**Hand-over after the visit to the training-ship fleet**

They need a gimballed magnetic ship's compass with a sight on top, so that one person can steer by it and also take bearings. Their present compasses are worn out; the binnacles stay.

- **Volume:** 300 a year.
- **Binnacle:** two bearings, open at the top, of 5/16 inch (7.94 mm) bore and 10 mm long, with inner faces 288 mm apart. The well is 300 mm across and 140 mm deep below the bearings' axis. Nothing stands above that axis.
- **Sea:** roll and pitch to 35° each way. At rest the compass must come within 2° of level. The mounts see downward jolts of 3 g.
- **Steering:** a card at least 150 mm across, marked in single degrees, read against a fore-and-aft mark. It must stay readable with engines running.
- **Bearings:** all round the horizon, on landmarks up to 20° above the sea and on the sun up to 50° high, in bright or hazy weather. The sight stays where it is left, yet turns with no more than 10 N at the hand.
- **Climate:** open deck, salt spray, -30 to +60 °C, with a full view of the card throughout.
- **Magnetism:** only the north-seeking parts may be magnetic.
- **Mass:** 22 kg at most, ready for sea.

This is a premium instrument. They buy accuracy and long life before price.

The maker is a nautical instrument works. It can pay for patterns, simple moulds and drilling jigs, but not for hardened dies. Assembly is by a few skilled fitters.

The designer's answer:

### What the binnacle and the sea ask

The bearings leave 288 mm for the gimbal ring, so its end faces are set 286 mm apart. Inside the ring the bowl must swing freely, which leads to a bowl 232 mm across and a card of 165 mm. One degree at the scale's outer edge is then 2π × 81.5 / 360 = 1.4 mm.

The worst load is the filled compass at 3 g: 18.2 kg × 9.81 × 3 / 2 = 268 N on each trunnion.

### Main choices

| Question | Chosen | Rejected, and why |
|---|---|---|
| Steadying the card | Liquid-filled bowl with a float | A dry card has no liquid to damp it. This card, about 108 g, would press on its point with 1.06 N; afloat it should press with about 0.07 N |
| Room for expansion | Rubber diaphragm under the floor | An air space: 2.4 L × 0.0008/K × 90 K = 173 mL, a gap over 6 mm deep under the whole glass |
| Levelling | Heavy base under the bowl | Pivots 25 mm above the card's point: each 10° swing would shift the point 25 × sin 10° = 4.3 mm |
| Bearings | Turning circle with prism and V notch | Two plain vanes: the eye must leave the landmark to read the card |
| Bowl metal | Cast brass | Aluminium is lighter, but corrodes against brass and bronze in salt, and the filler boss and pointer could not be soldered in simply |

### Keeping the card on its point

The needle's point lies where the gimbal axes cross, and the scale lies 0.2 mm below that plane, so a swing of the bowl hardly moves either. Two alnico magnets, 5 × 60 mm, sit in brass tubes through the float. The float's cap stands 0.9 mm under the glass. The jewel's cup is 2.4 mm deep, so a jolt cannot throw the card off the needle. One jig drills the float pan for the magnets and the card's screws, which sets north; short slots in the card allow the last correction.

### A bowl that stays full

The glass lies between two rubber gaskets. The bezel seats metal to metal on the bowl, which fixes each gasket at 1.6 mm from 2 mm, a 20% squeeze.

The diaphragm can move 5.8 mm each way before its plate meets the ballast or its middle meets the pivot post's stud. Its flat part, 172 mm across, sweeps π × 86² × 11.6 = 270 mL, against 173 mL needed. The liquid is half water and half alcohol. During filling the bowl lies on its side, and a head of about 120 mm presses on the diaphragm with some 26 N. A bronze spring carries that, so the diaphragm starts in mid-stroke.

### Coming back to level

The ballast has a solid base 22 mm thick and weighs about 6 kg. I estimate the filled bowl's centre of gravity at 27 mm below the axes. With greased friction of 0.15, the 5.9 mm pivots leave an error of 0.15 × 2.95 / 27 = 0.016, or 0.9°. The thicker trunnions, which also carry the ring, leave about 1.4°.

The trunnions are 7.87 mm across. With the ring floated 1 mm to one side, bending at the 7.04 mm shank is 270 × 7 / 34 = 56 MPa, low for phosphor bronze. The bowl's pivot screws see about 62 MPa. Pins lock both pairs.

### The sight, and what it does to the balance

The azimuth ring lies on the bezel, centred with 0.2 mm of play on the diameter. A bronze spring drags on the bezel's rim to hold the setting. A counterweight opposite the sight is trimmed by drilling, so that the bowl stays level at any bearing.

The prism box tilts from 35° nose up to 5° nose down, to suit the landmark's height. For the sun, a black glass reflector is tilted to half the sun's height. It travels from 20° below level to upright. Two dark shades swing in singly or together; keyed spacers stop one from dragging the other. Wave washers hold prism, shades and reflector where they are set.

A shade left sticking out sideways would cut the free tilt to about 21° at some bearings, by estimate, short of the 35° asked. So each shade's frame has a tail that meets the side of the bracket's column when the arm is upright, and stops it there. This gives up a position hanging by the column.

### Pieces and processes at 300 a year

| Pieces | Material | Process | What it asks of the shape |
|---|---|---|---|
| Bowl, ballast, bezel, gimbal ring, azimuth ring, counterweight | Brass CC754S | Sand cast, then turned, milled and drilled | Draft, machining stock, pads at holes |
| Sight bracket, prism box | Brass CC754S | Investment cast, reamed | Bores for prism and reflector in one set-up |
| Filler boss and plug, post, float cap, knobs, wheel | Brass C360 | Turned | Thread reliefs, chamfers |
| Level housing | Brass C360 | Milled from bar | Few set-ups |
| Float dome and pan | Brass C260, 0.3 mm | Spun, soldered | Rounded corners, lapped seam |
| Floor, diaphragm plate, frames, prism cover, V sight | Brass C260 sheet | Laser cut, then drilled, milled or bent | Stock thickness |
| Lubber pointer, magnet sheaths | Brass C260 | Sawn from wire and tube | Stock diameters |
| Trunnions, pivot and shade screws, prism axle, reflector spindle | Phosphor bronze | Turned | Short overhang |
| Friction spring, shade spacers; diaphragm spring | Phosphor bronze | Laser cut; coiled | Non-magnetic stock |
| Gaskets, diaphragm | EPDM | Compression moulded | Room to bulge |
| Prism pad | Closed-cell foam | Cut from sheet | Plain block |
| Card | PET | Laser cut and engraved | Ticks concentric with the hole |

**Bought:** glasses, prism, level vial, sapphire jewel, iridium-tipped needle, magnets, O-ring, plug washer, wave washers, grooved pins, brass screws and nuts.

### Order of assembly

1. Solder the float, then cement in magnets and jewel, so that no heat reaches them. Screw on the card.
2. Solder filler boss and pointer into the bowl. Fit post and needle to the floor.
3. Lay spring, plate and diaphragm in the ballast. A temporary screw through the middle vent holds the plate down while the floor goes on.
4. With the bowl upside down, fit the O-ring and screw on this bottom unit.
5. Lower in the card; add gasket, glass, gasket and bezel. Fill, and close the plug.
6. Pin the trunnions in the gimbal ring, pass it round the bowl, run in the pivot screws and pin them.
7. Build up the azimuth circle and set it on the greased bezel.

### Verdict on each target

| Target | Verdict |
|---|---|
| 300 a year | Met as to tooling: patterns, moulds and jigs, no hardened dies. The fitters' hours for each compass have still to be worked out |
| Binnacle bearings | Met: 0.07 mm play, 1 mm of end float a side |
| Well 300 × 140 mm | Met: pivot heads reach 143 mm from the centre; the bowl's underside stays within 124 mm of it |
| 35° of roll and pitch | Met: about 41°, with the shades in use, upright or anywhere between. The sight's cross bar has a corner 93 mm out and 102 mm up, at 48°, less 6° for the ring's top edge; no part of a shade comes lower than about 51° |
| Within 2° of level | To be tested; estimate 0.9° and 1.4° |
| 3 g on the mounts | Met: 56 MPa in the trunnions, 62 MPa in the pivots; tripled for their sharp shoulders, at most 186 MPa, against a yield of 250 MPa or more for drawn phosphor bronze |
| Card of 150 mm in single degrees | Missed for want of figures: the card is 165 mm across, with a tick at every degree, but no course or bearing can be read off it yet |
| Steady with engines running | To be tested |
| Bearings all round, landmarks to 20° | Missed until the card has figures. The circle turns 360°; the prism's view over its tilt is to be tested |
| Sun to 50° | Missed until the card has figures. Reflector travel met: 25° of tilt is needed. Image and shade strength to be tested |
| Holds its setting, 10 N at most | To be tested; 2 to 5 N at a knob expected |
| -30 to +60 °C, full view | Met on volume: 270 against 173 mL. Seals and paint to be tested, paint and bare brass also in salt spray |
| Non-magnetic | Met: only the two magnets are magnetic |
| 22 kg | Met: 16 kg dry plus 2.2 kg of liquid |
| Accuracy and long life | Not shown: the error of a bearing has to be measured, and the wear of needle, jewel and pivots tested |
| Price | Not costed |

**Weak spots**

- The azimuth circle lifts off for service. Only its weight and the friction spring hold it down, so an upward jolt could unseat it and drop it on someone. The fleet's 3 g jolts press it down, as they do the compass in its open bearings; whether upward jolts follow has to be asked of the fleet. The hazard stays open: a catch between azimuth ring and bowl isn't in the model yet, and must be added before release. Until then, anyone who lifts the compass out must take the circle off first.
- The ring's inertia makes the outer swing slightly slower than the inner one.

The model that follows has no figures on the card, and it can't be released without them. The helmsman looks straight at the card, but the prism's one reflection turns its figures over, and a 2 then looks like a 5. So each reader needs a row of his own. Their size and place have to be worked out in trials with the prism, along with a way to keep either reader from taking the wrong row.

design.py (build123d, millimetres) builds the pieces and their assembly, and ends with product, the parts list, where each made piece names the folder of its shop programs. Its other words: bodies: what moves as one, the first standing still; joins: how the copies of a body hold; joints: a tree, each at 0 in the pose drawn; stops: copies that meet at the end of a range; springs: their two ends; order: each copy with the way it comes from, and how far; show: about six seconds of the product at work; yearly: how many are made in a year; spec: the ratings, loads, sizes and flows of such a product; turn: leaves its place by turning; tolerances: datums, sizes and fits that matter, by piece. Part 1 of 2:

FILE: design.py
"""Liquid ship's compass in its gimbal ring, with a prism azimuth circle. All but the two magnets is non-magnetic."""
from math import degrees, radians, tan

from build123d import *


M2, M3, M4, M5, M8, M10 = 2, 3, 4, 5, 8, 10
PITCH = {M2: 0.4, M3: 0.5, M4: 0.7, M5: 0.8, M8: 1, M10: 1}
RELIEF = {M3: 0.9, M5: 0.9, M8: 1.5, M10: 1.5}
CLEAR = {M2: 2.2, M3: 3.4, M4: 4.5}
CHEESE, SUNK, HEADLESS = "ISO 1207", "ISO 2009", "ISO 4766"
HEAD = {(CHEESE, M2): (3.8, 1.4), (CHEESE, M3): (5.5, 2), (CHEESE, M4): (7, 2.6), (SUNK, M2): (3.8, 1.2), (SUNK, M3): (5.5, 1.65)}
SCREWS = {"Ballast screw": (CHEESE, M4, 16), "Axle screw": (CHEESE, M3, 6), "Spring screw": (CHEESE, M2, 8),
          "Card screw": (CHEESE, M2, 4), "Cover screw": (CHEESE, M2, 4), "Reflector screw": (SUNK, M2, 5), "Bracket screw": (SUNK, M3, 10),
          "Bezel screw": (SUNK, M3, 8), "Floor screw": (SUNK, M3, 8), "Counterweight screw": (SUNK, M3, 8), "Level screw": (SUNK, M3, 8),
          "Knob stud": (HEADLESS, M3, 8), "Set screw": (HEADLESS, M3, 4)}
SINK = {M2: 4.6, M3: 6.7}  # takes an ISO 2009 head just under the face
TAP_DEPTH = {M3: 5.2, M4: 8.2}
RUN, PRESS, CEMENT = 0.04, 0.04, 0.1  # on the diameter: small running fits, press fits, soldered or cemented seats
BEDDING = 0.5  # on the width: room for cement round glass, and for solder between cut edges
WAVE, WAVE_T = 0.6, 0.5  # a wave washer's room, and its thickness; it is drawn flat
EDGE = 0.5  # chamfer on turned edges
KNURL_DEPTH, WHEEL_KNURLS, KNOB_KNURLS = 0.4, 48, 24
FOIL, PLATE, THICK_PLATE = 0.3, 3.04, 3.42  # stock brass sheet

# Bowl: heights are from the gimbal axis, which is its x; y points to the ship's head
BOWL_R, BOWL_TOP_R, BOWL_LOW_R, SHOULDER_ROUND = 116, 115, 114, 3
BOWL_LOW, SHOULDER, BOWL_TOP = -46, 25.5, 29.5
NECK_R, WALL_R, LEDGE_R, LEDGE_Z, GLASS_ROOM_R = 108.5, 109, 91.5, 19, 98.5
FLOOR_Z, FLOOR_R, MOUTH_R, MOUTH_Z, FLARE_Z = -39, 111, 96.5, -31, -22
SEAL_BORE, SEAL_CORD, SEAL_DEPTH, SEAL_W = 198, 2, 1.5, 2.8  # O-ring and its groove under the bowl
BOSS_D, BOSS_X, BOSS_BLEND = 28, 126.5, 7
JOURNAL_D, JOURNAL_L, JOURNAL_PLAY, JOURNAL_DEPTH, JOURNAL_MOUTH, END_PLAY = 6, 9, 0.1, 10.5, 6.6, 0.15
FILLER_D, FILLER_Z, FILLER_SEAT, FILLER_SEAT_D, FILLER_H = 17, -12.5, 113, 17.5, 11
FILLER_SPIGOT_D, FILLER_SPIGOT_L = 12, 4
PLUG_D, PLUG_ROOM_D, PLUG_SLOT = 12, 13, (1.2, 1.5)
PLUG_H, PLUG_L = 3, 9
LUBBER_D, LUBBER_TIP, LUBBER_L = 2.5, 89, 26.5
THROUGH_WALL = BOWL_R - WALL_R + 2

# Glass and bezel
GLASS_R, GLASS_T = 97, 5
GASKET_IN_R, GASKET_T, GASKET_SQUEEZED, GASKET_RIM = 94, 2, 1.6, 2.5
BEZEL_R, BEZEL_IN_R, BEZEL_T, LIP_T, BEZEL_BEVEL, BEZEL_PLAY = 109, 90.5, 4, 2, 1.5, 0.2
PLUG_SEAT = FILLER_H - PLUG_H - GASKET_SQUEEZED
GLASS_SEAT = BOWL_TOP + BEZEL_T - LIP_T - GLASS_T - 2 * GASKET_SQUEEZED

# Expansion chamber, ballast and pivot post
DIAPHRAGM_R, DIAPHRAGM_ROOM_R, DIAPHRAGM_MOUTH_R, DIAPHRAGM_WALL_R, DIAPHRAGM_DEPTH = 101.5, 102.3, 92, 86, 10
BACKING_R, BACKING_T, BACKING_PLAY, BACKING_LIP = 74, 1.9, 0.3, 1.5
COIL_D, COIL_WIRE, COIL_TURNS, COIL_FREE, COIL_FITTED, WELL_D = 32, 2.2, 3, 41, 24, 34
BALLAST_H, BALLAST_R, BALLAST_FLANGE, BALLAST_T = 41.5, 110.5, 6, 22
BALLAST_BASE_R, BALLAST_SIDE_R, BALLAST_KNEE, VENT_R = 82, 101.5, (100, 11), 80
HOLLOW_BASE_R, HOLLOW_R = 90, 96.5
PORT_D, PORT_R = 4, 90
POST_H, POST_D, POST_FOOT_H, POST_TOP_D, POST_STUD = 15, 12, 8, 6, 7
NEEDLE_D, NEEDLE_L, NEEDLE_POINT = 2, 32, 1.7

# Card and float: heights are from the card's underside
# The scale and the pivot's point lie in the plane of the gimbal axes. The liquid makes card and dome look higher and flatter
CARD_Z, CARD_R, CARD_T, CARD_SCREW_R = -1, 82.5, 0.8, 48.5
TICK_R, TICK_W, TICK_DEPTH, TICK_L = 81.5, 0.3, 0.3, {10: 6, 5: 4, 1: 2.5}
FLOAT_R, DOME_H, CAP_TIP_D, CAP_CROWN = 30, 24 - FOIL, 5, (24.3, 25)
BRIM_R, PAN_DEPTH, DOME_SKIRT, FLOAT_ROUND, CARD_SLOT = 52, 18, 4, 1.5, 3.8
CAP_D, CAP_BORE, CAP_SHOULDER, COLLAR_D, COLLAR_T = 12, 10.2, 3.5, 23, 2
JEWEL_D, JEWEL_H, JEWEL_CUP, JEWEL_MOUTH = 4, 3.5, 2.4, 3
MAGNET_D, MAGNET_L, MAGNET_Y, MAGNET_Z, SHEATH_D, SHEATH_WALL = 5, 60, 15, -12.5, 6, 0.45

# Gimbal ring
RING_IN_R, RING_R, RING_H = 128.5, 136, 30
PAD_X, PAD_W, PAD_ROOT_W = 139, 28, 40
HUMP_Y, HUMP_D, HUMP_ROOT_D = 143, 14, 24
TRUNNION_D, TRUNNION_L = 7.87, 12  # it runs with 0.07 of play in the 5/16 inch bearings of a binnacle
SHANK_D, SHANK_L, SHANK_DEPTH = 7, 11, 11.6
PIVOT_HEAD_D, PIVOT_HEAD_H, PIVOT_CROWN, PIVOT_SLOT, SLOT_TURN = 21, 4, 1.5, (2, 2.5), 30
PIN_D, PIN_L, PIN_R, PIN_PROUD = 3, 24, 135, 1
PIN_CRESTS_D, PIN_CREST_W = 3.1, 0.8

# Azimuth circle: heights are from the ring's top; y is the line of sight, x points to the wheel
CIRCLE_R, CIRCLE_IN_R, CIRCLE_T, SKIRT_H = 116, 98, 4, 11
POCKET_R, POCKET_W, POCKET_ARC, POCKET_Z = 110.4, 8, 33, -5.8  # room for the friction spring
SPRING_T, SPRING_R, SPRING_ARM, SPRING_ARC, SPRING_PAD, NOSE_R, PRELOAD = 1.9, 111.7, 0.8, 32, (8, 4.6), 2.1, 0.8
KNOB_X, KNOB_D, KNOB_H, KNOB_BAND = 106, 14.5, 16.5, (9, 13.5)
KNOB_NECK_D, KNOB_NECK, KNOB_FOOT_D, KNOB_FOOT_H = 6, (3, 6.5), 9, 1
KNOB_STUD = 3.6  # how far it reaches into the ring
WEIGHT_IN_R, WEIGHT_TOP_R, WEIGHT_H, WEIGHT_EDGE, WEIGHT_ARC, WEIGHT_DRAFT = 94, 108, 18, 4, 81, 2
ARCH_R, ARCH_H, SCRIBE_D = 4, 6.5, 0.8
WEIGHT_HOLE_R, TRIM_D, TRIM_DEPTH = 104, 12, 11

# Sight bracket
BASE_W, BASE_Y, BASE_T, SCALLOP_D = 84, (89, 105), 7, 8.5
COLUMN_X, COLUMN_FOOT_W, COLUMN_TOP_W, COLUMN_DEPTH, COLUMN_TOP, COLUMN_H = -37, 12, 7, 11, (55, 58.5), 74
PRISM_AT, HUB_X, HUB_R, CLAMP_X, CLAMP_ANGLE, CLAMP_SEAT = (58.5, 64.5), -34, 8, -29.5, 110, 7.5
ARM_AT, ARM_Y, ARM_BOSS_L, EYE_R = (-44, 72.5), 66, 9, 4.5
COLUMN_BACK, EAR_LOW, EAR_TOP, ARM_SOCKET, FINGER_AT, FINGER = 70, 65, 75, 2.5, (66.2, 51), (14, 6, 4.4)

# Spirit level on the bracket's foot
LEVEL_Y, LEVEL_L, LEVEL_W, LEVEL_LUG_T, LEVEL_BODY_L, LEVEL_AXIS = 96, 44, 12, 4.5, 27, 9
VIAL_D, VIAL_L, WINDOW = 8, 20, 14

# Prism box: sizes are from its axle
BOX_W, CHEEK, BOX_BACK, SPINE_R, BOX_TOP = 50, 2, 6.5, 7.5, 2.5
BOX_NOSE, BOX_KEEL, BOX_HEEL = (-20.5, BOX_TOP), (-4, -23), (BOX_BACK, -17)
TAIL, SET_X, SET_BOSS_D, SET_BOSS_H = (5, 13, 4), 21, 6, 8
PRISM_NOSE, LENS_R, LENS_BULGE = (-25, 1), 85, 4.4
PRISM_SHOULDER = (5.5, -7.9)  # the top's slope turns a level line of sight onto the card's scale
LEDGE_W, CUSHION, CUSHION_SQUEEZED = 3, (44, 18, 1.5), 1
AXLE_D, AXLE_OUT, AXLE_HEAD_D, AXLE_HEAD_H, FLAT_DEPTH, FLAT_W = 6, 8, 7.6, 2, 0.5, 4
WHEEL_D, WHEEL_T, WHEEL_X, WHEEL_HUB_D, WHEEL_HUB_L, WHEEL_NECK_D = 28, 7, 39.5, 11, 3, 5
SPIGOT_D, SPIGOT_L, SPIGOT_ROOM = 8, 10, 30  # the wheel's end in the box
COVER_T, COVER_BACK, COVER_BROW, TAB_W, TAB_L, TAB_BEND = 0.91, -7.3, -23.5, 6, 4, 120
VEE_W, VEE_H, VEE_DEPTH = 15, 7.5, 5.5
VEE_TENON = 7

# The two shades on one pivot
ARM_TOP, ARM_END, ARM_CORNER_X, ARM_HEEL, ARM_TAIL = 82, 25.5, -41, (-47.5, 75), 8
SHADE_R, SHADE_GLASS_R, SHADE_SILL = 17.5, 15.5, 76.5
REBATE, REBATE_ROUND, DARK_GLASS_T = 0.8, 1.25, 2
SHADE_HEAD_D, SHADE_HEAD_H, SHADE_SLOT, SHADE_SLOT_TURN = 9, 4, (1.2, 1.5), -55
SHADE_PIN_L, SHADE_THREAD_L, KEY_R, KEY_FROM, KEY_PLAY, SPACER_T = 16, 6.2, 1.8, 3.2, 0.1, 0.46

# The reflector: its hinge and the bracket's cross bar lie under the V's line of sight
MIRROR_AT, MIRROR_W, MIRROR_Y, MIRROR_GLASS, MIRROR_GLASS_Y = (80, 73), 31, (-2, 29.5), (28, 24), 16
SPINDLE_D, SPINDLE_PIN_D, SPINDLE_END = 6, 4, 33.5
SPINDLE_FLAT, SPINDLE_SHOULDER = MIRROR_W + 0.6, ARM_END - 0.3
LUG_X, LUG_R, BAR_TOP, MIRROR_ROUND, MIRROR_TAIL = 17, 4, 69.5, 2, (5, 6.5)

HEADING, RING_TILT, NORTH, BEARING, PRISM_TILT, MIRROR_TILT = -50, 30.5, -3, 25, -15, -20
GIMBAL_RANGE, CARD_RANGE, PRISM_RANGE = [-96, 19], [-10, 10], [-20, 20]
ARM_RANGE, MIRROR_RANGE = [0, 90], [0, 90 - MIRROR_TILT]

AXIS_Z = BALLAST_H + PLATE - FLOOR_Z
HUB_END = -BOX_W / 2 - WAVE
AXLE_X = BOX_W / 2 - SPIGOT_ROOM
SHADE_STEP = SPACER_T + THICK_PLATE
PRISM_L = BOX_W - 2 * CHEEK - BEDDING
BAR_BACK = MIRROR_AT[0] + (BAR_TOP - MIRROR_AT[1]) / tan(radians(MIRROR_TILT))
PIVOT_THREAD_L = PAD_X - BOSS_X - END_PLAY
DIAPHRAGM_Z = FLOOR_Z - PLATE + (GASKET_T - GASKET_SQUEEZED) / 2
BACKING_Z = DIAPHRAGM_Z - DIAPHRAGM_DEPTH - GASKET_T - BACKING_T
WELL_Z = AXIS_Z + BACKING_Z - COIL_FITTED
JEWEL_Z, NEEDLE_Z = -CARD_Z - JEWEL_CUP, -NEEDLE_L
CAP_BORE_END = JEWEL_Z + 1
UP, DOWN = (Align.CENTER, Align.CENTER, Align.MIN), (Align.CENTER, Align.CENTER, Align.MAX)
FLIP, TO_RIGHT, TO_LEFT, TO_FRONT, TO_BACK = Rot(180, 0, 0), Rot(0, 90, 0), Rot(0, -90, 0), Rot(90, 0, 0), Rot(-90, 0, 0)
FROM_EYE = Pos(-Vector(ARM_AT))


def around(place, angles):
    return [Rot(0, 0, a) * place for a in angles]


# Mouths of holes; z points out of the hole
BEZEL_HOLES = around(Pos(103.5, 0, 0), range(15, 360, 30))
FLOOR_HOLES = around(Pos(106, 0, 0) * FLIP, range(15, 360, 30))
RIM_HOLES = around(FLOOR_HOLES[0] * FLIP, range(15, 360, 60))
VENT_HOLES = [FLIP, *around(Pos(VENT_R, 0, 0) * FLIP, range(60, 360, 120))]
JOURNAL_HOLES = around(Pos(BOSS_X, 0, 0) * TO_RIGHT, (0, 180))
FILLER_HOLE = Pos(0, -FILLER_SEAT, FILLER_Z) * TO_FRONT
LUBBER_HOLE = Pos(0, BOWL_R, 0) * TO_BACK
CARD_HOLES = around(Pos(CARD_SCREW_R, 0, 0), range(45, 360, 90))
SHEATH_HOLES = [Pos(MAGNET_L / 2, y, MAGNET_Z) * TO_RIGHT for y in (-MAGNET_Y, MAGNET_Y)]
PIVOT_HOLES = around(Pos(PAD_X, 0, 0) * TO_RIGHT, (0, 180))
TRUNNION_HOLES = around(Pos(HUMP_Y, 0, 0) * TO_RIGHT, (90, 270))
PIN_HOLES = around(Pos(PIN_R, 0, RING_H / 2), range(0, 360, 90))
PIVOT_PIN_HOLE = Rot(0, 0, -SLOT_TURN) * Pos(M10 / 2, 0, PIN_R - PAD_X) * TO_RIGHT
TRUNNION_PIN_HOLE = Pos(SHANK_D / 2, 0, PIN_R - HUMP_Y) * TO_RIGHT
KNOB_HOLES = around(Pos(KNOB_X, 0, 0), (0, 180))
WEIGHT_HOLES = around(Pos(0, -WEIGHT_HOLE_R, 0) * FLIP, (-28, 28))
TRIM_HOLES = around(Pos(0, -WEIGHT_HOLE_R, 0) * FLIP, (-35, -21, -13, -5, 5))
SPRING_HOLE = Pos(0, -SPRING_R, 0)
BASE_HOLES = [Pos(x, 97, 0) for x in (-38, 38)]
LEVEL_HOLES = [Pos(x, 0, 0) for x in (-18, 18)]
HUB_HOLE = Pos(HUB_END, *PRISM_AT) * TO_RIGHT
CLAMP_HOLE = Pos(CLAMP_X, *PRISM_AT) * Rot(CLAMP_ANGLE, 0, 0) * Pos(0, 0, CLAMP_SEAT)
ARM_HOLE = Pos(ARM_AT[0], ARM_Y, ARM_AT[1]) * TO_FRONT
LUG_HOLE = Pos(ARM_END, *MIRROR_AT) * TO_RIGHT
AXLE_HOLE = Pos(BOX_W / 2, 0, 0) * TO_RIGHT
SET_HOLE = Pos(SET_X, SET_BOSS_H, 0) * TO_BACK
COVER_HOLES = [Pos(x, -10.5, BOX_TOP) for x in (-14, 14)]
MIRROR_HOLES = [Pos(x, 0.8, 0) for x in (-12.5, 12.5)]


def lifted(places, z):
    return [Pos(0, 0, z) * p for p in places]


def path(*points):
    """A line through (x, y) points; a third number is the radius of the arc that ends there, positive if clockwise."""
    with BuildLine() as line:
        for a, b in zip(points, points[1:]):
            RadiusArc(a[:2], b[:2], b[2]) if len(b) > 2 else Line(a[:2], b)
    return line.wire()


def shape(*points, rounds=None):
    """The face inside a path; rounds gives the radius at the corners of those numbers."""
    with BuildSketch() as sketch:
        make_face(path(*points, points[0]).edges())
        for corner, radius in (rounds or {}).items():
            fillet(sketch.vertices().sort_by_distance(points[corner][:2])[0], radius)
    face = sketch.face()
    return face if face.normal_at().Z > 0 else -face


def drill(places, d, depth):
    with Locations(places):
        Cylinder(d / 2, depth, align=DOWN, mode=Mode.SUBTRACT)


def tap(places, d):
    """Blind threads, drilled three pitches deeper."""
    drill(places, d, TAP_DEPTH[d])
    drill(places, d - PITCH[d], TAP_DEPTH[d] + 3 * PITCH[d])


def countersink(places, d, depth):
    drill(places, CLEAR[d], depth)
    with Locations(places):
        Cone(0, SINK[d] / 2, SINK[d] / 2, align=DOWN, mode=Mode.SUBTRACT)


def knurl(d, start, end, count):
    """A diamond knurl: V grooves of both hands, at 45 degrees."""
    r = d / 2
    notch = Pos(0, 0, start) * shape((r - KNURL_DEPTH, 0), (r + 0.1, -KNURL_DEPTH - 0.1), (r + 0.1, KNURL_DEPTH + 0.1))
    for hand in 1, -1:
        with PolarLocations(0, count):
            add(Solid.extrude_linear_with_rotation(notch, (0, 0, start), (0, 0, end - start), hand * degrees((end - start) / r)), mode=Mode.SUBTRACT)


def slot(top, width, depth):
    with Locations((0, 0, top)):
        Box(2 * PIVOT_HEAD_D, width, depth, align=DOWN, mode=Mode.SUBTRACT)


def flat(r, top, width):
    """A flat on the +y side of a shaft, r from its axis."""
    with Locations((0, r, top)):
        Box(SPIGOT_D, SPIGOT_D, width, align=(Align.CENTER, Align.MIN, Align.MAX), mode=Mode.SUBTRACT)


def stud(d, top, length):
    """A thread under a shoulder, with its relief and a chamfered end."""
    root, relief, end = d / 2 - 0.7 * PITCH[d], top - RELIEF[d], top - length
    revolve(Plane.XZ * shape((0, end), (root, end), (d / 2, end + 0.7 * PITCH[d]), (d / 2, relief), (root, relief), (root, top), (0, top)))


def crown(r, edge, top):
    """Half section of a domed end."""
    return [(r, edge), (0, top, -(r ** 2 + (top - edge) ** 2) / (2 * (top - edge)))]


def rim(part, z):
    """The round edges at that height, from the inside outward."""
    return part.edges().filter_by(GeomType.CIRCLE).filter_by_position(Axis.Z, z - 0.01, z + 0.01).sort_by(SortBy.RADIUS)


def shell(line, side, wall=FOIL):
    """Half section of a shell that lies on that side of the line."""
    return Plane.XZ * Face(line.offset_2d(wall, side=side))


def bowl_body(section):
    """A bowl of that half section, with the two pivot bosses blended in."""
    with BuildPart() as part:
        revolve(Plane.YZ * section)
        with Locations(JOURNAL_HOLES):
            Cylinder(BOSS_D / 2, BOSS_X - FLOOR_R, align=DOWN, rotation=(0, 0, 90))
        fillet(part.edges(Select.NEW).filter_by(GeomType.BSPLINE), BOSS_BLEND)
    return part.part


def bowl_section():
    return shape((BOWL_LOW_R, BOWL_LOW), (BOWL_R, 0), (BOWL_TOP_R, SHOULDER), (NECK_R, SHOULDER), (NECK_R, BOWL_TOP),
                 (GLASS_ROOM_R, BOWL_TOP), (GLASS_ROOM_R, GLASS_SEAT), (LEDGE_R, GLASS_SEAT), (LEDGE_R, LEDGE_Z),
                 (WALL_R, LEDGE_Z), (WALL_R, FLARE_Z), (MOUTH_R, MOUTH_Z), (MOUTH_R, FLOOR_Z), (FLOOR_R, FLOOR_Z), (FLOOR_R, BOWL_LOW),
                 rounds={2: SHOULDER_ROUND, 9: 3, 10: 5})


def make_bowl():
    with BuildPart() as part:
        add(bowl_body(bowl_section()))
        with BuildSketch(Plane.XZ), Locations((SEAL_BORE / 2, FLOOR_Z)):
            Rectangle(SEAL_W, SEAL_DEPTH, align=Align.MIN)
        revolve(mode=Mode.SUBTRACT)
        tap(lifted(BEZEL_HOLES, BOWL_TOP), M3)
        tap(lifted(FLOOR_HOLES, FLOOR_Z), M4)
        with Locations(JOURNAL_HOLES):
            CounterSinkHole(JOURNAL_D / 2, JOURNAL_MOUTH / 2, JOURNAL_DEPTH, 90)
        drill(FILLER_HOLE * FLIP, FILLER_SEAT_D, 3)
        drill(FILLER_HOLE, FILLER_SPIGOT_D, THROUGH_WALL)
        drill(LUBBER_HOLE, LUBBER_D + CEMENT, THROUGH_WALL)
    return part.part


def make_filler_boss():
    with BuildPart() as part:
        Cylinder(FILLER_D / 2, FILLER_H, align=UP)
        chamfer(rim(part, FILLER_H), EDGE)
        Cylinder((FILLER_SPIGOT_D - CEMENT) / 2, FILLER_SPIGOT_L, align=DOWN)
        with Locations((0, 0, FILLER_H)):
            CounterBoreHole(M8 / 2, PLUG_ROOM_D / 2, FILLER_H - PLUG_SEAT)
    return part.part


def make_filler_plug():
    with BuildPart() as part:
        Cylinder(PLUG_D / 2, PLUG_H, align=UP)
        chamfer(rim(part, PLUG_H), EDGE)
        stud(M8, 0, PLUG_L)
        slot(PLUG_H, *PLUG_SLOT)
    return part.part


def make_lubber_pointer():
    with BuildPart() as part:
        Cylinder(LUBBER_D / 2, LUBBER_L, align=UP)
    return part.part

def make_floor():
    """The liquid reaches the expansion chamber through the four ports. Its own screws clamp the diaphragm to the ballast before both go under the bowl."""
    with BuildPart() as part:
        with BuildSketch():
            Circle(BALLAST_R)
            Circle(M5 / 2, mode=Mode.SUBTRACT)
            with PolarLocations(PORT_R, 4):
                Circle(PORT_D / 2, mode=Mode.SUBTRACT)
        extrude(amount=PLATE)
        drill(FLOOR_HOLES, CLEAR[M4], PLATE)
        countersink(lifted(RIM_HOLES, PLATE), M3, PLATE)
    return part.part

def make_diaphragm():
    """It sinks as the liquid warms and rises as it cools, so that no bubble forms. The ballast squeezes its rim, which is drawn unsqueezed."""
    line = FilletPolyline((0, -DIAPHRAGM_DEPTH), (DIAPHRAGM_WALL_R, -DIAPHRAGM_DEPTH), (DIAPHRAGM_MOUTH_R, 0), (DIAPHRAGM_R, 0), radius=4)
    section = shell(line.wire(), Side.RIGHT, GASKET_T)
    with BuildPart() as part:
        revolve(section)
        with BuildSketch(Plane.XZ), Locations((BACKING_R + BACKING_PLAY, -DIAPHRAGM_DEPTH - GASKET_T - BACKING_LIP)):
            Rectangle(GASKET_T, BACKING_LIP, align=Align.MIN)
        revolve()
    return part.part


def make_diaphragm_plate():
    """It lies in the diaphragm's lip. While the floor is fitted, a screw through the middle vent holds it down by its thread."""
    return make_disc(2 * BACKING_R, BACKING_T, M3)


def make_diaphragm_spring():
    """Its 26 N carry the liquid's head at filling, so that the diaphragm starts in the middle of its stroke."""
    return make_disc(COIL_D, COIL_FITTED, COIL_D - 2 * COIL_WIRE)


def ballast_section(stock=0):
    top, under = BALLAST_H + stock, BALLAST_H - BALLAST_FLANGE
    base = BALLAST_BASE_R - stock * (BALLAST_KNEE[0] - BALLAST_BASE_R) / BALLAST_KNEE[1]
    outside = (0, -stock), (base, -stock), BALLAST_KNEE, (BALLAST_SIDE_R, under - 3)
    flange = (BALLAST_SIDE_R + stock / 2, under - stock), (BALLAST_R + stock, under - stock), (BALLAST_R + 1.2 * stock, top)
    hollow = (HOLLOW_R + stock * (HOLLOW_R - HOLLOW_BASE_R) / (BALLAST_H - BALLAST_T), top), (HOLLOW_BASE_R, BALLAST_T), (0, BALLAST_T)
    return shape(*outside, *flange, *hollow, rounds={2: 15, 8: 6})


def make_ballast():
    """Its solid base keeps the bowl level. The hollow for the diaphragm is vented through the spring's well and beside the plate."""
    with BuildPart() as part:
        revolve(Plane.XZ * ballast_section())
        drill(Pos(0, 0, BALLAST_H), 2 * DIAPHRAGM_ROOM_R, GASKET_SQUEEZED)
        drill(lifted(FLOOR_HOLES, BALLAST_H - BALLAST_FLANGE), CLEAR[M4], BALLAST_FLANGE)
        drill(lifted(RIM_HOLES, BALLAST_H), M3, BALLAST_FLANGE)
        drill(Pos(0, 0, BALLAST_T), WELL_D, BALLAST_T - WELL_Z)
        drill(VENT_HOLES, CLEAR[M3], BALLAST_T)
    return part.part


def make_post():
    with BuildPart() as part:
        Cylinder(POST_D / 2, POST_FOOT_H, align=UP)
        with Locations((0, 0, POST_FOOT_H)):
            Cone(POST_D / 2, POST_TOP_D / 2, POST_H - POST_FOOT_H, align=UP)
        stud(M5, 0, POST_STUD)
        drill(Pos(0, 0, POST_H), NEEDLE_D + CEMENT, FLOOR_Z + POST_H - NEEDLE_Z)
    return part.part


def make_gasket():
    """Soft rubber of 40 Shore A, drawn unsqueezed. Its rim centres the glass and keeps it off the metal."""
    with BuildPart() as part:
        with Locations((0, 0, GASKET_RIM)):
            Cylinder(GLASS_ROOM_R, GASKET_RIM + GASKET_T / 2, align=DOWN)
            CounterBoreHole(GASKET_IN_R, GLASS_R, GASKET_RIM - GASKET_T / 2)
    return part.part


def make_bezel():
    """It seats on the bowl, which sets the gaskets' squeeze. The azimuth ring turns on it; the outer bevel leads that ring's spring on."""
    with BuildPart() as part:
        Cylinder(BEZEL_R - BEZEL_PLAY / 2, BEZEL_T, align=UP)
        Hole(BEZEL_IN_R)
        drill(FLIP, 2 * GLASS_ROOM_R, BEZEL_T - LIP_T)
        chamfer(rim(part, BEZEL_T), BEZEL_BEVEL)
        countersink(lifted(BEZEL_HOLES, BEZEL_T), M3, BEZEL_T)
    return part.part


def tick_length(degree):
    return next(length for step, length in TICK_L.items() if degree % step == 0)


def make_card():
    """Slots under the screws' heads let its north be set to the magnets' axis."""
    with BuildPart() as part:
        with BuildSketch():
            Circle(CARD_R)
            Circle(FLOAT_R + 0.9, mode=Mode.SUBTRACT)
            with Locations(CARD_HOLES):
                SlotOverall(CARD_SLOT, CLEAR[M2], rotation=90, mode=Mode.SUBTRACT)
        extrude(amount=CARD_T)
        for length in TICK_L.values():
            with Locations(around(Pos(TICK_R - length / 2, 0, CARD_T), [a for a in range(360) if tick_length(a) == length])):
                Box(length, TICK_W, TICK_DEPTH, align=DOWN, mode=Mode.SUBTRACT)
    return part.part


def dome_line():
    r, hole = FLOAT_R - FOIL - CEMENT / 2, (CAP_TIP_D + CEMENT) / 2
    radius = (r ** 2 + DOME_H ** 2) / (2 * DOME_H)
    line = path((hole, DOME_H - hole ** 2 / (2 * radius)), (r, 0, radius), (r, -DOME_SKIRT))
    return line.fillet_2d(4 * FLOAT_ROUND, line.vertices().sort_by(Axis.Y)[1:2])


def make_float_dome():
    """Its skirt is soldered into the pan. The float carries all but 7 g of the card."""
    section = shell(dome_line(), Side.LEFT)
    with BuildPart() as part:
        revolve(section)
    return part.part


def pan_line():
    return FilletPolyline(((CAP_D + CEMENT) / 2, -PAN_DEPTH), (FLOAT_R, -PAN_DEPTH), (FLOAT_R, 0), (BRIM_R, 0), radius=FLOAT_ROUND).wire()


def make_float_pan():
    """One jig drills it for the magnets' sheaths and the card's screws, which sets north. A dab of solder under its brim levels the card."""
    section = shell(pan_line(), Side.RIGHT)
    with BuildPart() as part:
        revolve(section)
        drill(CARD_HOLES, CLEAR[M2], FOIL)
        drill(SHEATH_HOLES, SHEATH_D + CEMENT, MAGNET_L)
    return part.part


def make_float_cap():
    """The tube through the float that carries the jewel. Its collar is the card's keel; its tip is so near the glass that the card can't jump off."""
    under, r, tip = -PAN_DEPTH - FOIL, CAP_D / 2, CAP_TIP_D / 2
    bore = (0, CAP_BORE_END), (CAP_BORE / 2, CAP_BORE_END - 0.3 * CAP_BORE), (CAP_BORE / 2, under - COLLAR_T)
    collar = (COLLAR_D / 2, under - COLLAR_T), (COLLAR_D / 2, under), (r, under)
    with BuildPart() as part:
        revolve(Plane.XZ * shape(*bore, *collar, (r, CAP_SHOULDER), (tip, CAP_SHOULDER), *crown(tip, *CAP_CROWN)))
        drill(Pos(0, 0, JEWEL_Z + JEWEL_H), JEWEL_D + CEMENT, 2 * JEWEL_H)
    return part.part


def make_magnet_sheath():
    """It is soldered through the pan; the magnet is cemented in afterwards, flush at both ends, so that no heat reaches it."""
    with BuildPart() as part:
        Cylinder(SHEATH_D / 2, MAGNET_L, align=UP)
        Hole(SHEATH_D / 2 - SHEATH_WALL)
    return part.part


def pad_outline(stock=0):
    root = RING_R - 3
    return shape((root, -PAD_ROOT_W / 2), (PAD_X + stock, stock - PAD_W / 2), (PAD_X + stock, PAD_W / 2 - stock), (root, PAD_ROOT_W / 2))


def make_gimbal_ring():
    with BuildPart() as part:
        with BuildSketch():
            Circle(RING_R)
            with PolarLocations(0, 4):
                add(pad_outline())
            Circle(RING_IN_R, mode=Mode.SUBTRACT)
        extrude(amount=RING_H / 2, both=True)
        with Locations(TRUNNION_HOLES):
            Cone(HUMP_ROOT_D / 2, HUMP_D / 2, HUMP_Y - PAD_X, align=DOWN)
        drill(TRUNNION_HOLES, SHANK_D, SHANK_DEPTH)
        drill(PIVOT_HOLES, M10, PAD_X - RING_IN_R + 1)
        drill(PIN_HOLES, PIN_D, RING_H)
    return part.part


def make_trunnion():
    with BuildPart() as part:
        Cylinder(TRUNNION_D / 2, TRUNNION_L, align=UP)
        Cylinder((SHANK_D + PRESS) / 2, SHANK_L, align=DOWN)
        chamfer(rim(part, TRUNNION_L) + rim(part, -SHANK_L), EDGE)
        with Locations(TRUNNION_PIN_HOLE):
            Hole(PIN_D / 2)
    return part.part


def make_pivot_screw():
    """The bowl swings on its plain end, and its shoulder takes the end thrust; both are greased. A pin locks it in the ring."""
    r = PIVOT_HEAD_D / 2
    with BuildPart() as part:
        revolve(Plane.XZ * shape((0, 0), (r, 0), *crown(r, PIVOT_HEAD_H - PIVOT_CROWN, PIVOT_HEAD_H)))
        stud(M10, 0, PIVOT_THREAD_L)
        with Locations((0, 0, -PIVOT_THREAD_L)):
            Cylinder((JOURNAL_D - JOURNAL_PLAY) / 2, JOURNAL_L, align=DOWN)
        chamfer(rim(part, -PIVOT_THREAD_L - JOURNAL_L), EDGE)
        slot(PIVOT_HEAD_H, *PIVOT_SLOT)
        with Locations(PIVOT_PIN_HOLE):
            Hole(PIN_D / 2)
    return part.part


def pocket_outline():
    return SlotArc(CenterArc((0, 0), POCKET_R, -90 - POCKET_ARC / 2, POCKET_ARC), POCKET_W).face()


def make_azimuth_ring():
    """Its bore and underside run on the bezel. On both pieces these faces are masked from the paint, and greased."""
    pocket = Pos(0, 0, POCKET_Z) * pocket_outline()
    with BuildPart() as part:
        Cylinder(CIRCLE_R, SKIRT_H, align=DOWN)
        Hole(CIRCLE_IN_R)
        drill(Pos(0, 0, -CIRCLE_T), 2 * BEZEL_R, SKIRT_H)
        chamfer([rim(part, 0)[-1], rim(part, -SKIRT_H)[0]], EDGE)
        extrude(pocket, SKIRT_H, dir=(0, 0, -1), mode=Mode.SUBTRACT)
        drill(KNOB_HOLES + BASE_HOLES, M3, CIRCLE_T)
        drill(SPRING_HOLE, CLEAR[M2], -POCKET_Z)
        countersink(lifted(WEIGHT_HOLES, -CIRCLE_T), M3, CIRCLE_T)
    return part.part


def make_friction_spring():
    """Two leaves whose noses press on the bezel's rim; they are drawn unbent."""
    arc = CenterArc((0, SPRING_R), SPRING_R, -90 - SPRING_ARC / 2, SPRING_ARC)
    nose = Pos(0, -(BEZEL_R - BEZEL_PLAY / 2 - PRELOAD + NOSE_R))
    with BuildPart() as part:
        with BuildSketch():
            RectangleRounded(*SPRING_PAD, 1)
            SlotArc(arc, SPRING_ARM)
            with Locations([Pos(0, SPRING_R) * p for p in around(nose, (-SPRING_ARC / 2, SPRING_ARC / 2))]):
                Circle(NOSE_R)
        extrude(amount=SPRING_T)
        Hole(M2 / 2)
    return part.part


def make_knob(knurled=True):
    """A handle to turn the azimuth ring by."""
    r, foot, neck, (low, high) = KNOB_D / 2, KNOB_FOOT_D / 2, KNOB_NECK_D / 2, KNOB_BAND
    with BuildPart() as part:
        revolve(Plane.XZ * shape((0, 0), (foot, 0), (foot, KNOB_FOOT_H), (neck, KNOB_NECK[0]), (neck, KNOB_NECK[1]), (r, low),
                                 *crown(r, high, KNOB_H), rounds={3: 2, 4: 2}))
        tap(FLIP, M3)
        if knurled:
            knurl(KNOB_D, low - KNURL_DEPTH, high + KNURL_DEPTH, KNOB_KNURLS)
    return part.part


def weight_casting(stock=0):
    section = shape((WEIGHT_IN_R - 0.5, -stock), (CIRCLE_R + stock / 10, -stock), (CIRCLE_R - 0.1, WEIGHT_EDGE),
                    (WEIGHT_TOP_R, WEIGHT_H), (WEIGHT_IN_R, WEIGHT_H))
    with BuildPart() as part:
        revolve(Rot(0, 0, 180) * (Plane.XZ * section), revolution_arc=180)
        for side in -1, 1:
            split(bisect_by=Plane(Rot(0, 0, side * WEIGHT_ARC / 2) * Rot(0, side * (90 - WEIGHT_DRAFT), 0)), keep=Keep.BOTTOM)
    return part.part


def make_counterweight():
    """Holes in its underside trim it to balance the sight. The arch clears the friction spring's screw; the scribe marks the line of sight."""
    scribe = Plane((0, -WEIGHT_TOP_R, WEIGHT_H), z_dir=(0, CIRCLE_R - WEIGHT_TOP_R, WEIGHT_H - WEIGHT_EDGE))
    with BuildPart() as part:
        add(weight_casting())
        with BuildSketch(Plane.XZ.offset(SPRING_R)) as arch:
            SlotOverall(2 * ARCH_H, 2 * ARCH_R, rotation=90)
        extrude(amount=2 * ARCH_R, mode=Mode.SUBTRACT)
        revolve(arch.sketch.face().split(Plane.YZ), Axis(SPRING_HOLE), mode=Mode.SUBTRACT)
        with Locations(scribe):
            Cylinder(SCRIBE_D / 2, 2 * WEIGHT_H, mode=Mode.SUBTRACT)
        drill(TRIM_HOLES, TRIM_D, TRIM_DEPTH)
        tap(WEIGHT_HOLES, M3)
    return part.part


def bracket_casting():
    """Base, leaning column, the prism's hub, the finger that stops the prism box, the ear with the shades' boss, and the reflector's cross bar."""
    (front, back), (top_y, top_z), (x, z) = BASE_Y, COLUMN_TOP, ARM_AT
    knee = top_z - (COLUMN_BACK - top_y - COLUMN_DEPTH) * (top_z - BASE_T) / (front - top_y)
    column = shape((front, BASE_T), (front + COLUMN_DEPTH, BASE_T), (COLUMN_BACK, knee), (COLUMN_BACK, COLUMN_H), (top_y, COLUMN_H), COLUMN_TOP)
    taper = shape((COLUMN_FOOT_W, BASE_T), (COLUMN_FOOT_W, COLUMN_H), (COLUMN_TOP_W, COLUMN_H), (COLUMN_TOP_W, knee))
    ear = shape((x, z - EYE_R + 0.5), (COLUMN_X, EAR_LOW), (HUB_END, EAR_LOW), (HUB_END, EAR_TOP), (x, EAR_TOP))
    bar = shape((HUB_X, COLUMN_BACK), (HUB_END, COLUMN_BACK), (HUB_END, MIRROR_AT[0]), (ARM_END, MIRROR_AT[0]), (ARM_END, BAR_BACK),
                (HUB_X, BAR_BACK), rounds={2: 2, 5: 8})
    with BuildPart() as part:
        extrude(Plane.YZ.offset(COLUMN_X) * column, COLUMN_FOOT_W)
        extrude(Plane.XZ * Pos(COLUMN_X, 0) * taper, -back, mode=Mode.SUBTRACT)
        with Locations((0, (front + back) / 2)):
            Box(BASE_W, back - front, BASE_T, align=UP)
        with BuildSketch(Plane.YZ.offset(HUB_X)):
            with Locations(PRISM_AT):
                Circle(HUB_R)
                Rectangle(COLUMN_BACK - PRISM_AT[0], HUB_R, align=Align.MIN)
                with Locations(Rot(0, 0, CLAMP_ANGLE) * Pos(0, CLAMP_SEAT + 1)):
                    Rectangle(HUB_R, 2, mode=Mode.SUBTRACT)
        extrude(amount=HUB_END - HUB_X)
        with Locations((HUB_X, *FINGER_AT)):
            Box(*FINGER, align=Align.MIN)
        extrude(Plane.XZ.offset(-COLUMN_BACK) * ear, COLUMN_BACK - ARM_Y - ARM_BOSS_L)
        extrude(Pos(0, 0, PRISM_AT[1]) * bar, BAR_TOP - PRISM_AT[1])
        with BuildSketch(Plane.YZ.offset(LUG_X)), Locations(MIRROR_AT):
            Circle(LUG_R)
            Rectangle(2 * LUG_R, MIRROR_AT[1] - PRISM_AT[1], align=(Align.CENTER, Align.MAX))
        extrude(amount=ARM_END - LUG_X)
        with BuildPart(ARM_HOLE) as boss:
            Cylinder(EYE_R, ARM_BOSS_L, align=DOWN)
            fillet(boss.edges().sort_by(Axis.Y)[-1], 1.5)
    return part.part


def make_bracket():
    """The bores for prism and reflector are reamed in one set-up, parallel to the base's milled underside."""
    with BuildPart() as part:
        add(bracket_casting())
        with Locations(lifted(BASE_HOLES, BASE_T + (SCALLOP_D - SINK[M3]) / 2)):
            CounterSinkHole(CLEAR[M3] / 2, SCALLOP_D / 2, 2 * BASE_T, 90)
        drill([Pos(0, LEVEL_Y, BASE_T) * p for p in LEVEL_HOLES], M3, BASE_T)
        drill(HUB_HOLE, AXLE_D, AXLE_OUT)
        drill(LUG_HOLE, SPINDLE_PIN_D, ARM_END - LUG_X)
        drill(CLAMP_HOLE, M3, CLAMP_SEAT)
        drill(ARM_HOLE, M5, ARM_BOSS_L)
    return part.part


def make_level_housing():
    """It is cut away down to the vial's axis, so that the sighting eye sees the bubble under the prism."""
    with BuildPart() as part:
        Box(LEVEL_L, LEVEL_W, LEVEL_LUG_T, align=UP)
        with BuildSketch(Plane.YZ), Locations((0, LEVEL_AXIS)):
            Circle(LEVEL_W / 2)
            Rectangle(LEVEL_W, LEVEL_AXIS, align=(Align.CENTER, Align.MAX))
        extrude(amount=LEVEL_BODY_L / 2, both=True)
        with Locations((0, 0, LEVEL_AXIS)):
            Box(WINDOW, 2 * LEVEL_W, LEVEL_W, align=UP, mode=Mode.SUBTRACT)
        drill(Pos(LEVEL_BODY_L / 2, 0, LEVEL_AXIS) * TO_RIGHT, VIAL_D + BEDDING, (LEVEL_BODY_L + VIAL_L) / 2)
        countersink(lifted(LEVEL_HOLES, LEVEL_LUG_T), M3, LEVEL_LUG_T)
    return part.part


def prism_face(a, b):
    """The plane across the box through the middle of the line from a to b."""
    return Plane((0, (a[0] + b[0]) / 2, (a[1] + b[1]) / 2), x_dir=(1, 0, 0), z_dir=(0, b[1] - a[1], a[0] - b[0]))

FRONT, UNDERSIDE, SILVERING = prism_face(BOX_NOSE, BOX_KEEL), prism_face(BOX_KEEL, BOX_HEEL), prism_face(PRISM_NOSE, PRISM_SHOULDER)

ROOF = SILVERING.offset(-CUSHION_SQUEEZED)


def lens(face, bulge=0, mode=Mode.INTERSECT):
    """The ball whose crown stands so far beyond that plane."""
    add(face * Pos(0, 0, bulge - LENS_R) * TO_FRONT * Solid.make_sphere(LENS_R), mode=mode)


def box_casting():
    """A ledge on each cheek carries the prism. The bracket's finger stops the tail one way, and the back of the left cheek the other."""
    with BuildPart() as part:
        with BuildSketch(Plane.YZ):
            add(shape(BOX_NOSE, BOX_KEEL, BOX_HEEL, (BOX_BACK, 0), (0, BOX_TOP)))
            Circle(SPINE_R)
            split(bisect_by=Plane.YZ.offset(BOX_BACK), keep=Keep.BOTTOM)
        extrude(amount=BOX_W / 2, both=True)
        with BuildPart(mode=Mode.SUBTRACT) as pocket:
            with Locations(ROOF):
                Box(BOX_W - 2 * CHEEK, 2 * BOX_W, BOX_W, align=UP)
            fillet(pocket.edges().group_by(SortBy.LENGTH)[-1], 0.5)
            lens(UNDERSIDE)
            with Locations(ROOF):
                Box(BOX_W - 2 * (CHEEK + LEDGE_W), 2 * BOX_W, BOX_W, align=UP)
        with Locations((-BOX_W / 2, 0)):
            Box(*TAIL, align=(Align.MIN, Align.MIN, Align.CENTER))
        with Locations(SET_HOLE):
            Cylinder(SET_BOSS_D / 2, SET_BOSS_H, align=DOWN)
    return part.part


def make_prism_box():
    with BuildPart() as part:
        add(box_casting())
        with Locations(AXLE_HOLE):
            CounterBoreHole(AXLE_D / 2, SPIGOT_D / 2, SPIGOT_ROOM)
        drill(SET_HOLE, M3, SET_BOSS_H)
        with Locations(COVER_HOLES):
            Hole(M2 / 2)
    return part.part


def make_prism_pad():
    """Closed-cell sponge, drawn unsqueezed. It covers the silvering, and presses the prism onto the ledges and the cover's tabs."""
    with BuildPart() as part:
        Box(*CUSHION, align=UP)
    return part.part


def make_prism_axle():
    """The box turns on it, under its head. It is pushed home against the wave washer, and then a screw in the hub clamps its flat."""
    with BuildPart() as part:
        Cylinder(AXLE_HEAD_D / 2, AXLE_HEAD_H, align=UP)
        Cylinder((AXLE_D - RUN) / 2, BOX_W - SPIGOT_ROOM + AXLE_OUT, align=DOWN)
        chamfer(part.edges().sort_by(Axis.Z)[0], EDGE)
        flat(AXLE_D / 2 - FLAT_DEPTH, CLAMP_X - AXLE_X + FLAT_W / 2, FLAT_W)
    return part.part


def make_wheel(knurled=True):
    """It tilts the prism: a set screw in the box bears on its spigot's flat."""
    neck = WHEEL_X - BOX_W / 2
    with BuildPart() as part:
        Cylinder(WHEEL_D / 2, WHEEL_T, align=UP)
        chamfer(rim(part, 0) + rim(part, WHEEL_T), EDGE)
        Cylinder(WHEEL_HUB_D / 2, WHEEL_HUB_L, align=DOWN)
        Cylinder(WHEEL_NECK_D / 2, neck, align=DOWN)
        with Locations((0, 0, -neck)):
            Cylinder((SPIGOT_D - RUN) / 2, SPIGOT_L, align=DOWN)
        chamfer(rim(part, -neck - SPIGOT_L), EDGE)
        flat(SPIGOT_D / 2 - FLAT_DEPTH, SET_X - WHEEL_X + FLAT_W / 2, FLAT_W)
        if knurled:
            knurl(WHEEL_D, 0, WHEEL_T, WHEEL_KNURLS)
    return part.part


def make_prism_cover():
    """Its two tabs clip the prism's upper corners; the V sight's tenon stands in the notch of its brow."""
    front, bend = BOX_NOSE[0], Axis((0, BOX_NOSE[0], BOX_TOP - COVER_T), (1, 0, 0))
    brow, rise = BOX_W / 2 - TAB_W - 1, front - COVER_BROW
    with BuildPart() as part:
        with BuildSketch(Plane.XY.offset(BOX_TOP)):
            add(shape((-BOX_W / 2, COVER_BACK), (-BOX_W / 2, front), (-brow, front), (brow, front, -(brow ** 2 + rise ** 2) / (2 * rise)),
                      (BOX_W / 2, front), (BOX_W / 2, COVER_BACK)))
            with Locations((0, COVER_BROW)):
                Rectangle(VEE_TENON + BEDDING, 2 * THICK_PLATE, mode=Mode.SUBTRACT)
        extrude(amount=COVER_T)
        with BuildSketch(Plane.XZ.offset(-front)) as roots, Locations((0, BOX_TOP + COVER_T / 2)), GridLocations(BOX_W - TAB_W, 0, 2, 1):
            Rectangle(TAB_W, COVER_T)
        revolve(axis=bend, revolution_arc=TAB_BEND)
        extrude(roots.sketch.rotate(bend, TAB_BEND), TAB_L)
        drill(lifted(COVER_HOLES, COVER_T), CLEAR[M2], COVER_T)
    return part.part


def make_v_sight():
    """Its shoulders are silver-soldered to the cover."""
    w, tenon = VEE_W / 2, VEE_TENON / 2
    with BuildPart() as part:
        extrude(shape((0, 0), (tenon, 0), (tenon, COVER_T), (w, COVER_T), (w, VEE_H - 2), (w - 1, VEE_H), (VEE_DEPTH, VEE_H),
                      (0, VEE_H - VEE_DEPTH)), THICK_PLATE)
        mirror(about=Plane.YZ)
    return part.part


def arm_outline():
    """An arm rests on the column's head, and swings up about its eye until its tail meets the column's side."""
    bar = shape((ARM_AT[0], COLUMN_H), (ARM_END, COLUMN_H), (ARM_END, ARM_TOP), (ARM_CORNER_X, ARM_TOP), ARM_HEEL)
    with BuildSketch() as sketch:
        Circle(EYE_R)
        add(FROM_EYE * bar)
        Rectangle(ARM_TAIL, COLUMN_X - ARM_AT[0], align=Align.MAX)
    return sketch.face()


def shade_window(lap=0):
    with BuildSketch() as sketch:
        with Locations((0, ARM_TOP)):
            Circle(SHADE_GLASS_R + lap)
        split(bisect_by=Plane.XZ.offset(lap - SHADE_SILL), keep=Keep.BOTTOM)
        if lap:
            fillet(sketch.vertices().group_by(Axis.Y)[0], REBATE_ROUND)
    return FROM_EYE * sketch.face()


def make_shade_frame():
    """The glass is cemented into the rebate in its back."""
    rebate = shade_window(REBATE)
    with BuildPart() as part:
        with BuildSketch():
            add(arm_outline())
            with Locations(FROM_EYE * Pos(0, ARM_TOP)):
                add(Face(Wire.make_circle(SHADE_R)).split(Plane.XZ.offset(ARM_TOP - COLUMN_H), Keep.BOTTOM))
            add(shade_window(), mode=Mode.SUBTRACT)
        extrude(amount=THICK_PLATE)
        extrude(rebate, DARK_GLASS_T, mode=Mode.SUBTRACT)
        Hole(M5 / 2)
    return part.part


def make_shade_screw():
    """The arms' pivot. It is run in until the wave washer holds them, and thread lock keeps it there. Its flat keys the spacers."""
    with BuildPart() as part:
        Cylinder(SHADE_HEAD_D / 2, SHADE_HEAD_H, align=UP)
        Cylinder((M5 - RUN) / 2, SHADE_PIN_L, align=DOWN)
        chamfer(rim(part, SHADE_HEAD_H) + rim(part, -SHADE_PIN_L), EDGE)
        flat(KEY_R, -KEY_FROM, SHADE_PIN_L)
        slot(SHADE_HEAD_H, *SHADE_SLOT)
    return part.part


def make_shade_spacer():
    """It can't turn on the screw, so that one arm doesn't drag the next."""
    with BuildPart() as part:
        with BuildSketch():
            Circle(EYE_R)
            add(Face(Wire.make_circle(M5 / 2 + KEY_PLAY)).split(Plane.XZ.offset(-KEY_R - KEY_PLAY)), mode=Mode.SUBTRACT)
        extrude(amount=SPACER_T)
    return part.part


def make_reflector_spindle():
    """A nut and a wave washer draw its shoulder against the bracket's lug."""
    pin = SPINDLE_PIN_D - RUN
    with BuildPart() as turned:
        Cylinder(pin / 2, SPINDLE_SHOULDER, align=DOWN)
        chamfer(rim(turned, -SPINDLE_SHOULDER), (pin - M3) / 2)
        stud(M3, -SPINDLE_SHOULDER, SPINDLE_END - SPINDLE_SHOULDER)
        with Locations((0, 0, -LUG_X)):
            Cylinder(SPINDLE_D / 2, LUG_X + MIRROR_W / 2, align=UP)
    with BuildPart() as part:
        add(TO_LEFT * turned.part)
        Box(SPINDLE_FLAT, SPINDLE_D, SPINDLE_D, align=UP, mode=Mode.SUBTRACT)
        drill(MIRROR_HOLES, M2, SPINDLE_D)
    return part.part


def mirror_outline(play=0):
    with BuildSketch() as sketch, Locations((0, MIRROR_GLASS_Y)):
        RectangleRounded(MIRROR_GLASS[0] + play, MIRROR_GLASS[1] + play, MIRROR_ROUND + play / 2)
    return Pos(0, 0, PLATE - DARK_GLASS_T) * sketch.face()


def make_reflector_frame():
    """The glass is cemented on the floor of its pocket. It folds back onto the cross bar to clear the V, and its tail stops it upright."""
    pocket = mirror_outline(BEDDING)
    with BuildPart() as part:
        with BuildSketch():
            with Locations((0, sum(MIRROR_Y) / 2)):
                RectangleRounded(MIRROR_W, MIRROR_Y[1] - MIRROR_Y[0], 1)
            with Locations((MIRROR_W / 2, 0)):
                Rectangle(*MIRROR_TAIL, align=Align.MAX)
        extrude(amount=PLATE)
        extrude(pocket, DARK_GLASS_T, mode=Mode.SUBTRACT)
        countersink(lifted(MIRROR_HOLES, PLATE), M2, PLATE)
    return part.part


# Bought parts

def make_disc(d, height, bore=0):
    with BuildPart() as part:
        Cylinder(d / 2, height, align=UP)
        if bore:
            Hole(bore / 2)
    return part.part


def make_pin(d, length):
    with BuildPart() as part:
        Cylinder(d / 2, length, align=UP)
        chamfer(part.edges().filter_by(GeomType.CIRCLE), d / 10)
    return part.part


def make_lock_pin():
    """A grooved pin: three crests, raised along it, grip a drilled hole."""
    with BuildPart() as part:
        add(make_pin(PIN_D, PIN_L))
        with Locations((0, 0, PIN_L / 2)), PolarLocations((PIN_CRESTS_D - PIN_CREST_W) / 2, 3):
            Cylinder(PIN_CREST_W / 2, PIN_L - 2 * PIN_PROUD)
    return part.part


def make_screw(standard, d, length):
    head_d, head_h = HEAD.get((standard, d), (0, 0))
    with BuildPart() as part:
        Cylinder(d / 2, length, align=DOWN)
        chamfer(part.edges().sort_by(Axis.Z)[0], d / 10)
        if standard == CHEESE:
            Cylinder(head_d / 2, head_h, align=UP)
            fillet(part.edges().sort_by(Axis.Z)[-1], head_h / 2)
        elif standard == SUNK:
            revolve(Plane.XZ * shape((0, 0), (0, -head_h), (d / 2, -head_h), (head_d / 2, (head_d - d) / 2 - head_h), (head_d / 2, 0)))
        slot(head_h if standard == CHEESE else 0, d / 4, d / 4)
    return part.part


def make_nut(d, flats, height):
    with BuildPart() as part:
        with BuildSketch():
            RegularPolygon(flats / 2, 6, major_radius=False)
        extrude(amount=height)
        Hole(d / 2)
    return part.part


def make_o_ring():
    with BuildPart() as part:
        Torus((SEAL_BORE + SEAL_CORD) / 2, SEAL_CORD / 2)
    return part.part


def make_needle():
    with BuildPart() as part:
        revolve(Plane.XZ * shape((0, 0), (NEEDLE_D / 2, 0), (NEEDLE_D / 2, NEEDLE_L - NEEDLE_POINT), (0, NEEDLE_L)))
    return part.part


def make_jewel():
    """Only the needle's point touches the cup; the mouth catches it when the card jumps."""
    mouth = JEWEL_MOUTH / 2
    with BuildPart() as part:
        revolve(Plane.XZ * shape((0, JEWEL_CUP), (mouth, JEWEL_CUP - mouth), (mouth, 0), (JEWEL_D / 2, 0), (JEWEL_D / 2, JEWEL_H), (0, JEWEL_H)))
    return part.part


def make_prism():
    """Its top is silvered. Front and underside are convex, so that the scale looks as far off as the landmark. The index line is engraved."""
    index = FRONT * shape((-2, 14), (-0.15, 10.5), (-0.15, -20), (0.15, -20), (0.15, 10.5), (2, 14))
    with BuildPart() as part:
        extrude(Plane.YZ * shape(PRISM_NOSE, (PRISM_NOSE[0], -BOX_W), (PRISM_SHOULDER[0], -BOX_W), PRISM_SHOULDER), PRISM_L / 2, both=True)
        lens(FRONT, LENS_BULGE)
        lens(UNDERSIDE)
        with BuildPart(mode=Mode.SUBTRACT):
            extrude(index, 2 * LENS_BULGE)
            lens(FRONT, LENS_BULGE - 0.2, Mode.SUBTRACT)
    return part.part


def make_shade_glass():
    with BuildPart() as part:
        extrude(shade_window(REBATE - BEDDING / 2), DARK_GLASS_T)
    return part.part


def make_reflector_glass():
    with BuildPart() as part:
        extrude(mirror_outline(), DARK_GLASS_T)
    return part.part


BOWL = Pos(0, 0, AXIS_Z) * Rot(0, 0, HEADING)
GIMBAL = BOWL * Rot(RING_TILT, 0, 0)
CARD = Pos(0, 0, AXIS_Z + CARD_Z) * Rot(0, 0, NORTH)
MAGNETS = [CARD * p * Pos(0, 0, -MAGNET_L) for p in SHEATH_HOLES]
CIRCLE = Pos(0, 0, AXIS_Z + BOWL_TOP + BEZEL_T + CIRCLE_T) * Rot(0, 0, BEARING)
LEVEL = CIRCLE * Pos(0, LEVEL_Y, BASE_T)
PRISM = CIRCLE * Pos(0, *PRISM_AT) * Rot(PRISM_TILT, 0, 0)
MIRROR = CIRCLE * Pos(0, *MIRROR_AT) * Rot(MIRROR_TILT, 0, 0)
ARM = CIRCLE * ARM_HOLE
SHADES = [ARM * Pos(0, 0, SPACER_T + k * SHADE_STEP) for k in (1, 0)]

if __name__ == "__main__":
    screws, card_nut = {name: make_screw(*size) for name, size in SCREWS.items()}, make_nut(M2, 4, 1.6)
    SEAT_M2, SEAT_M3 = (Pos(0, 0, d / 2 + HEAD[SUNK, d][1] - SINK[d] / 2) for d in (M2, M3))
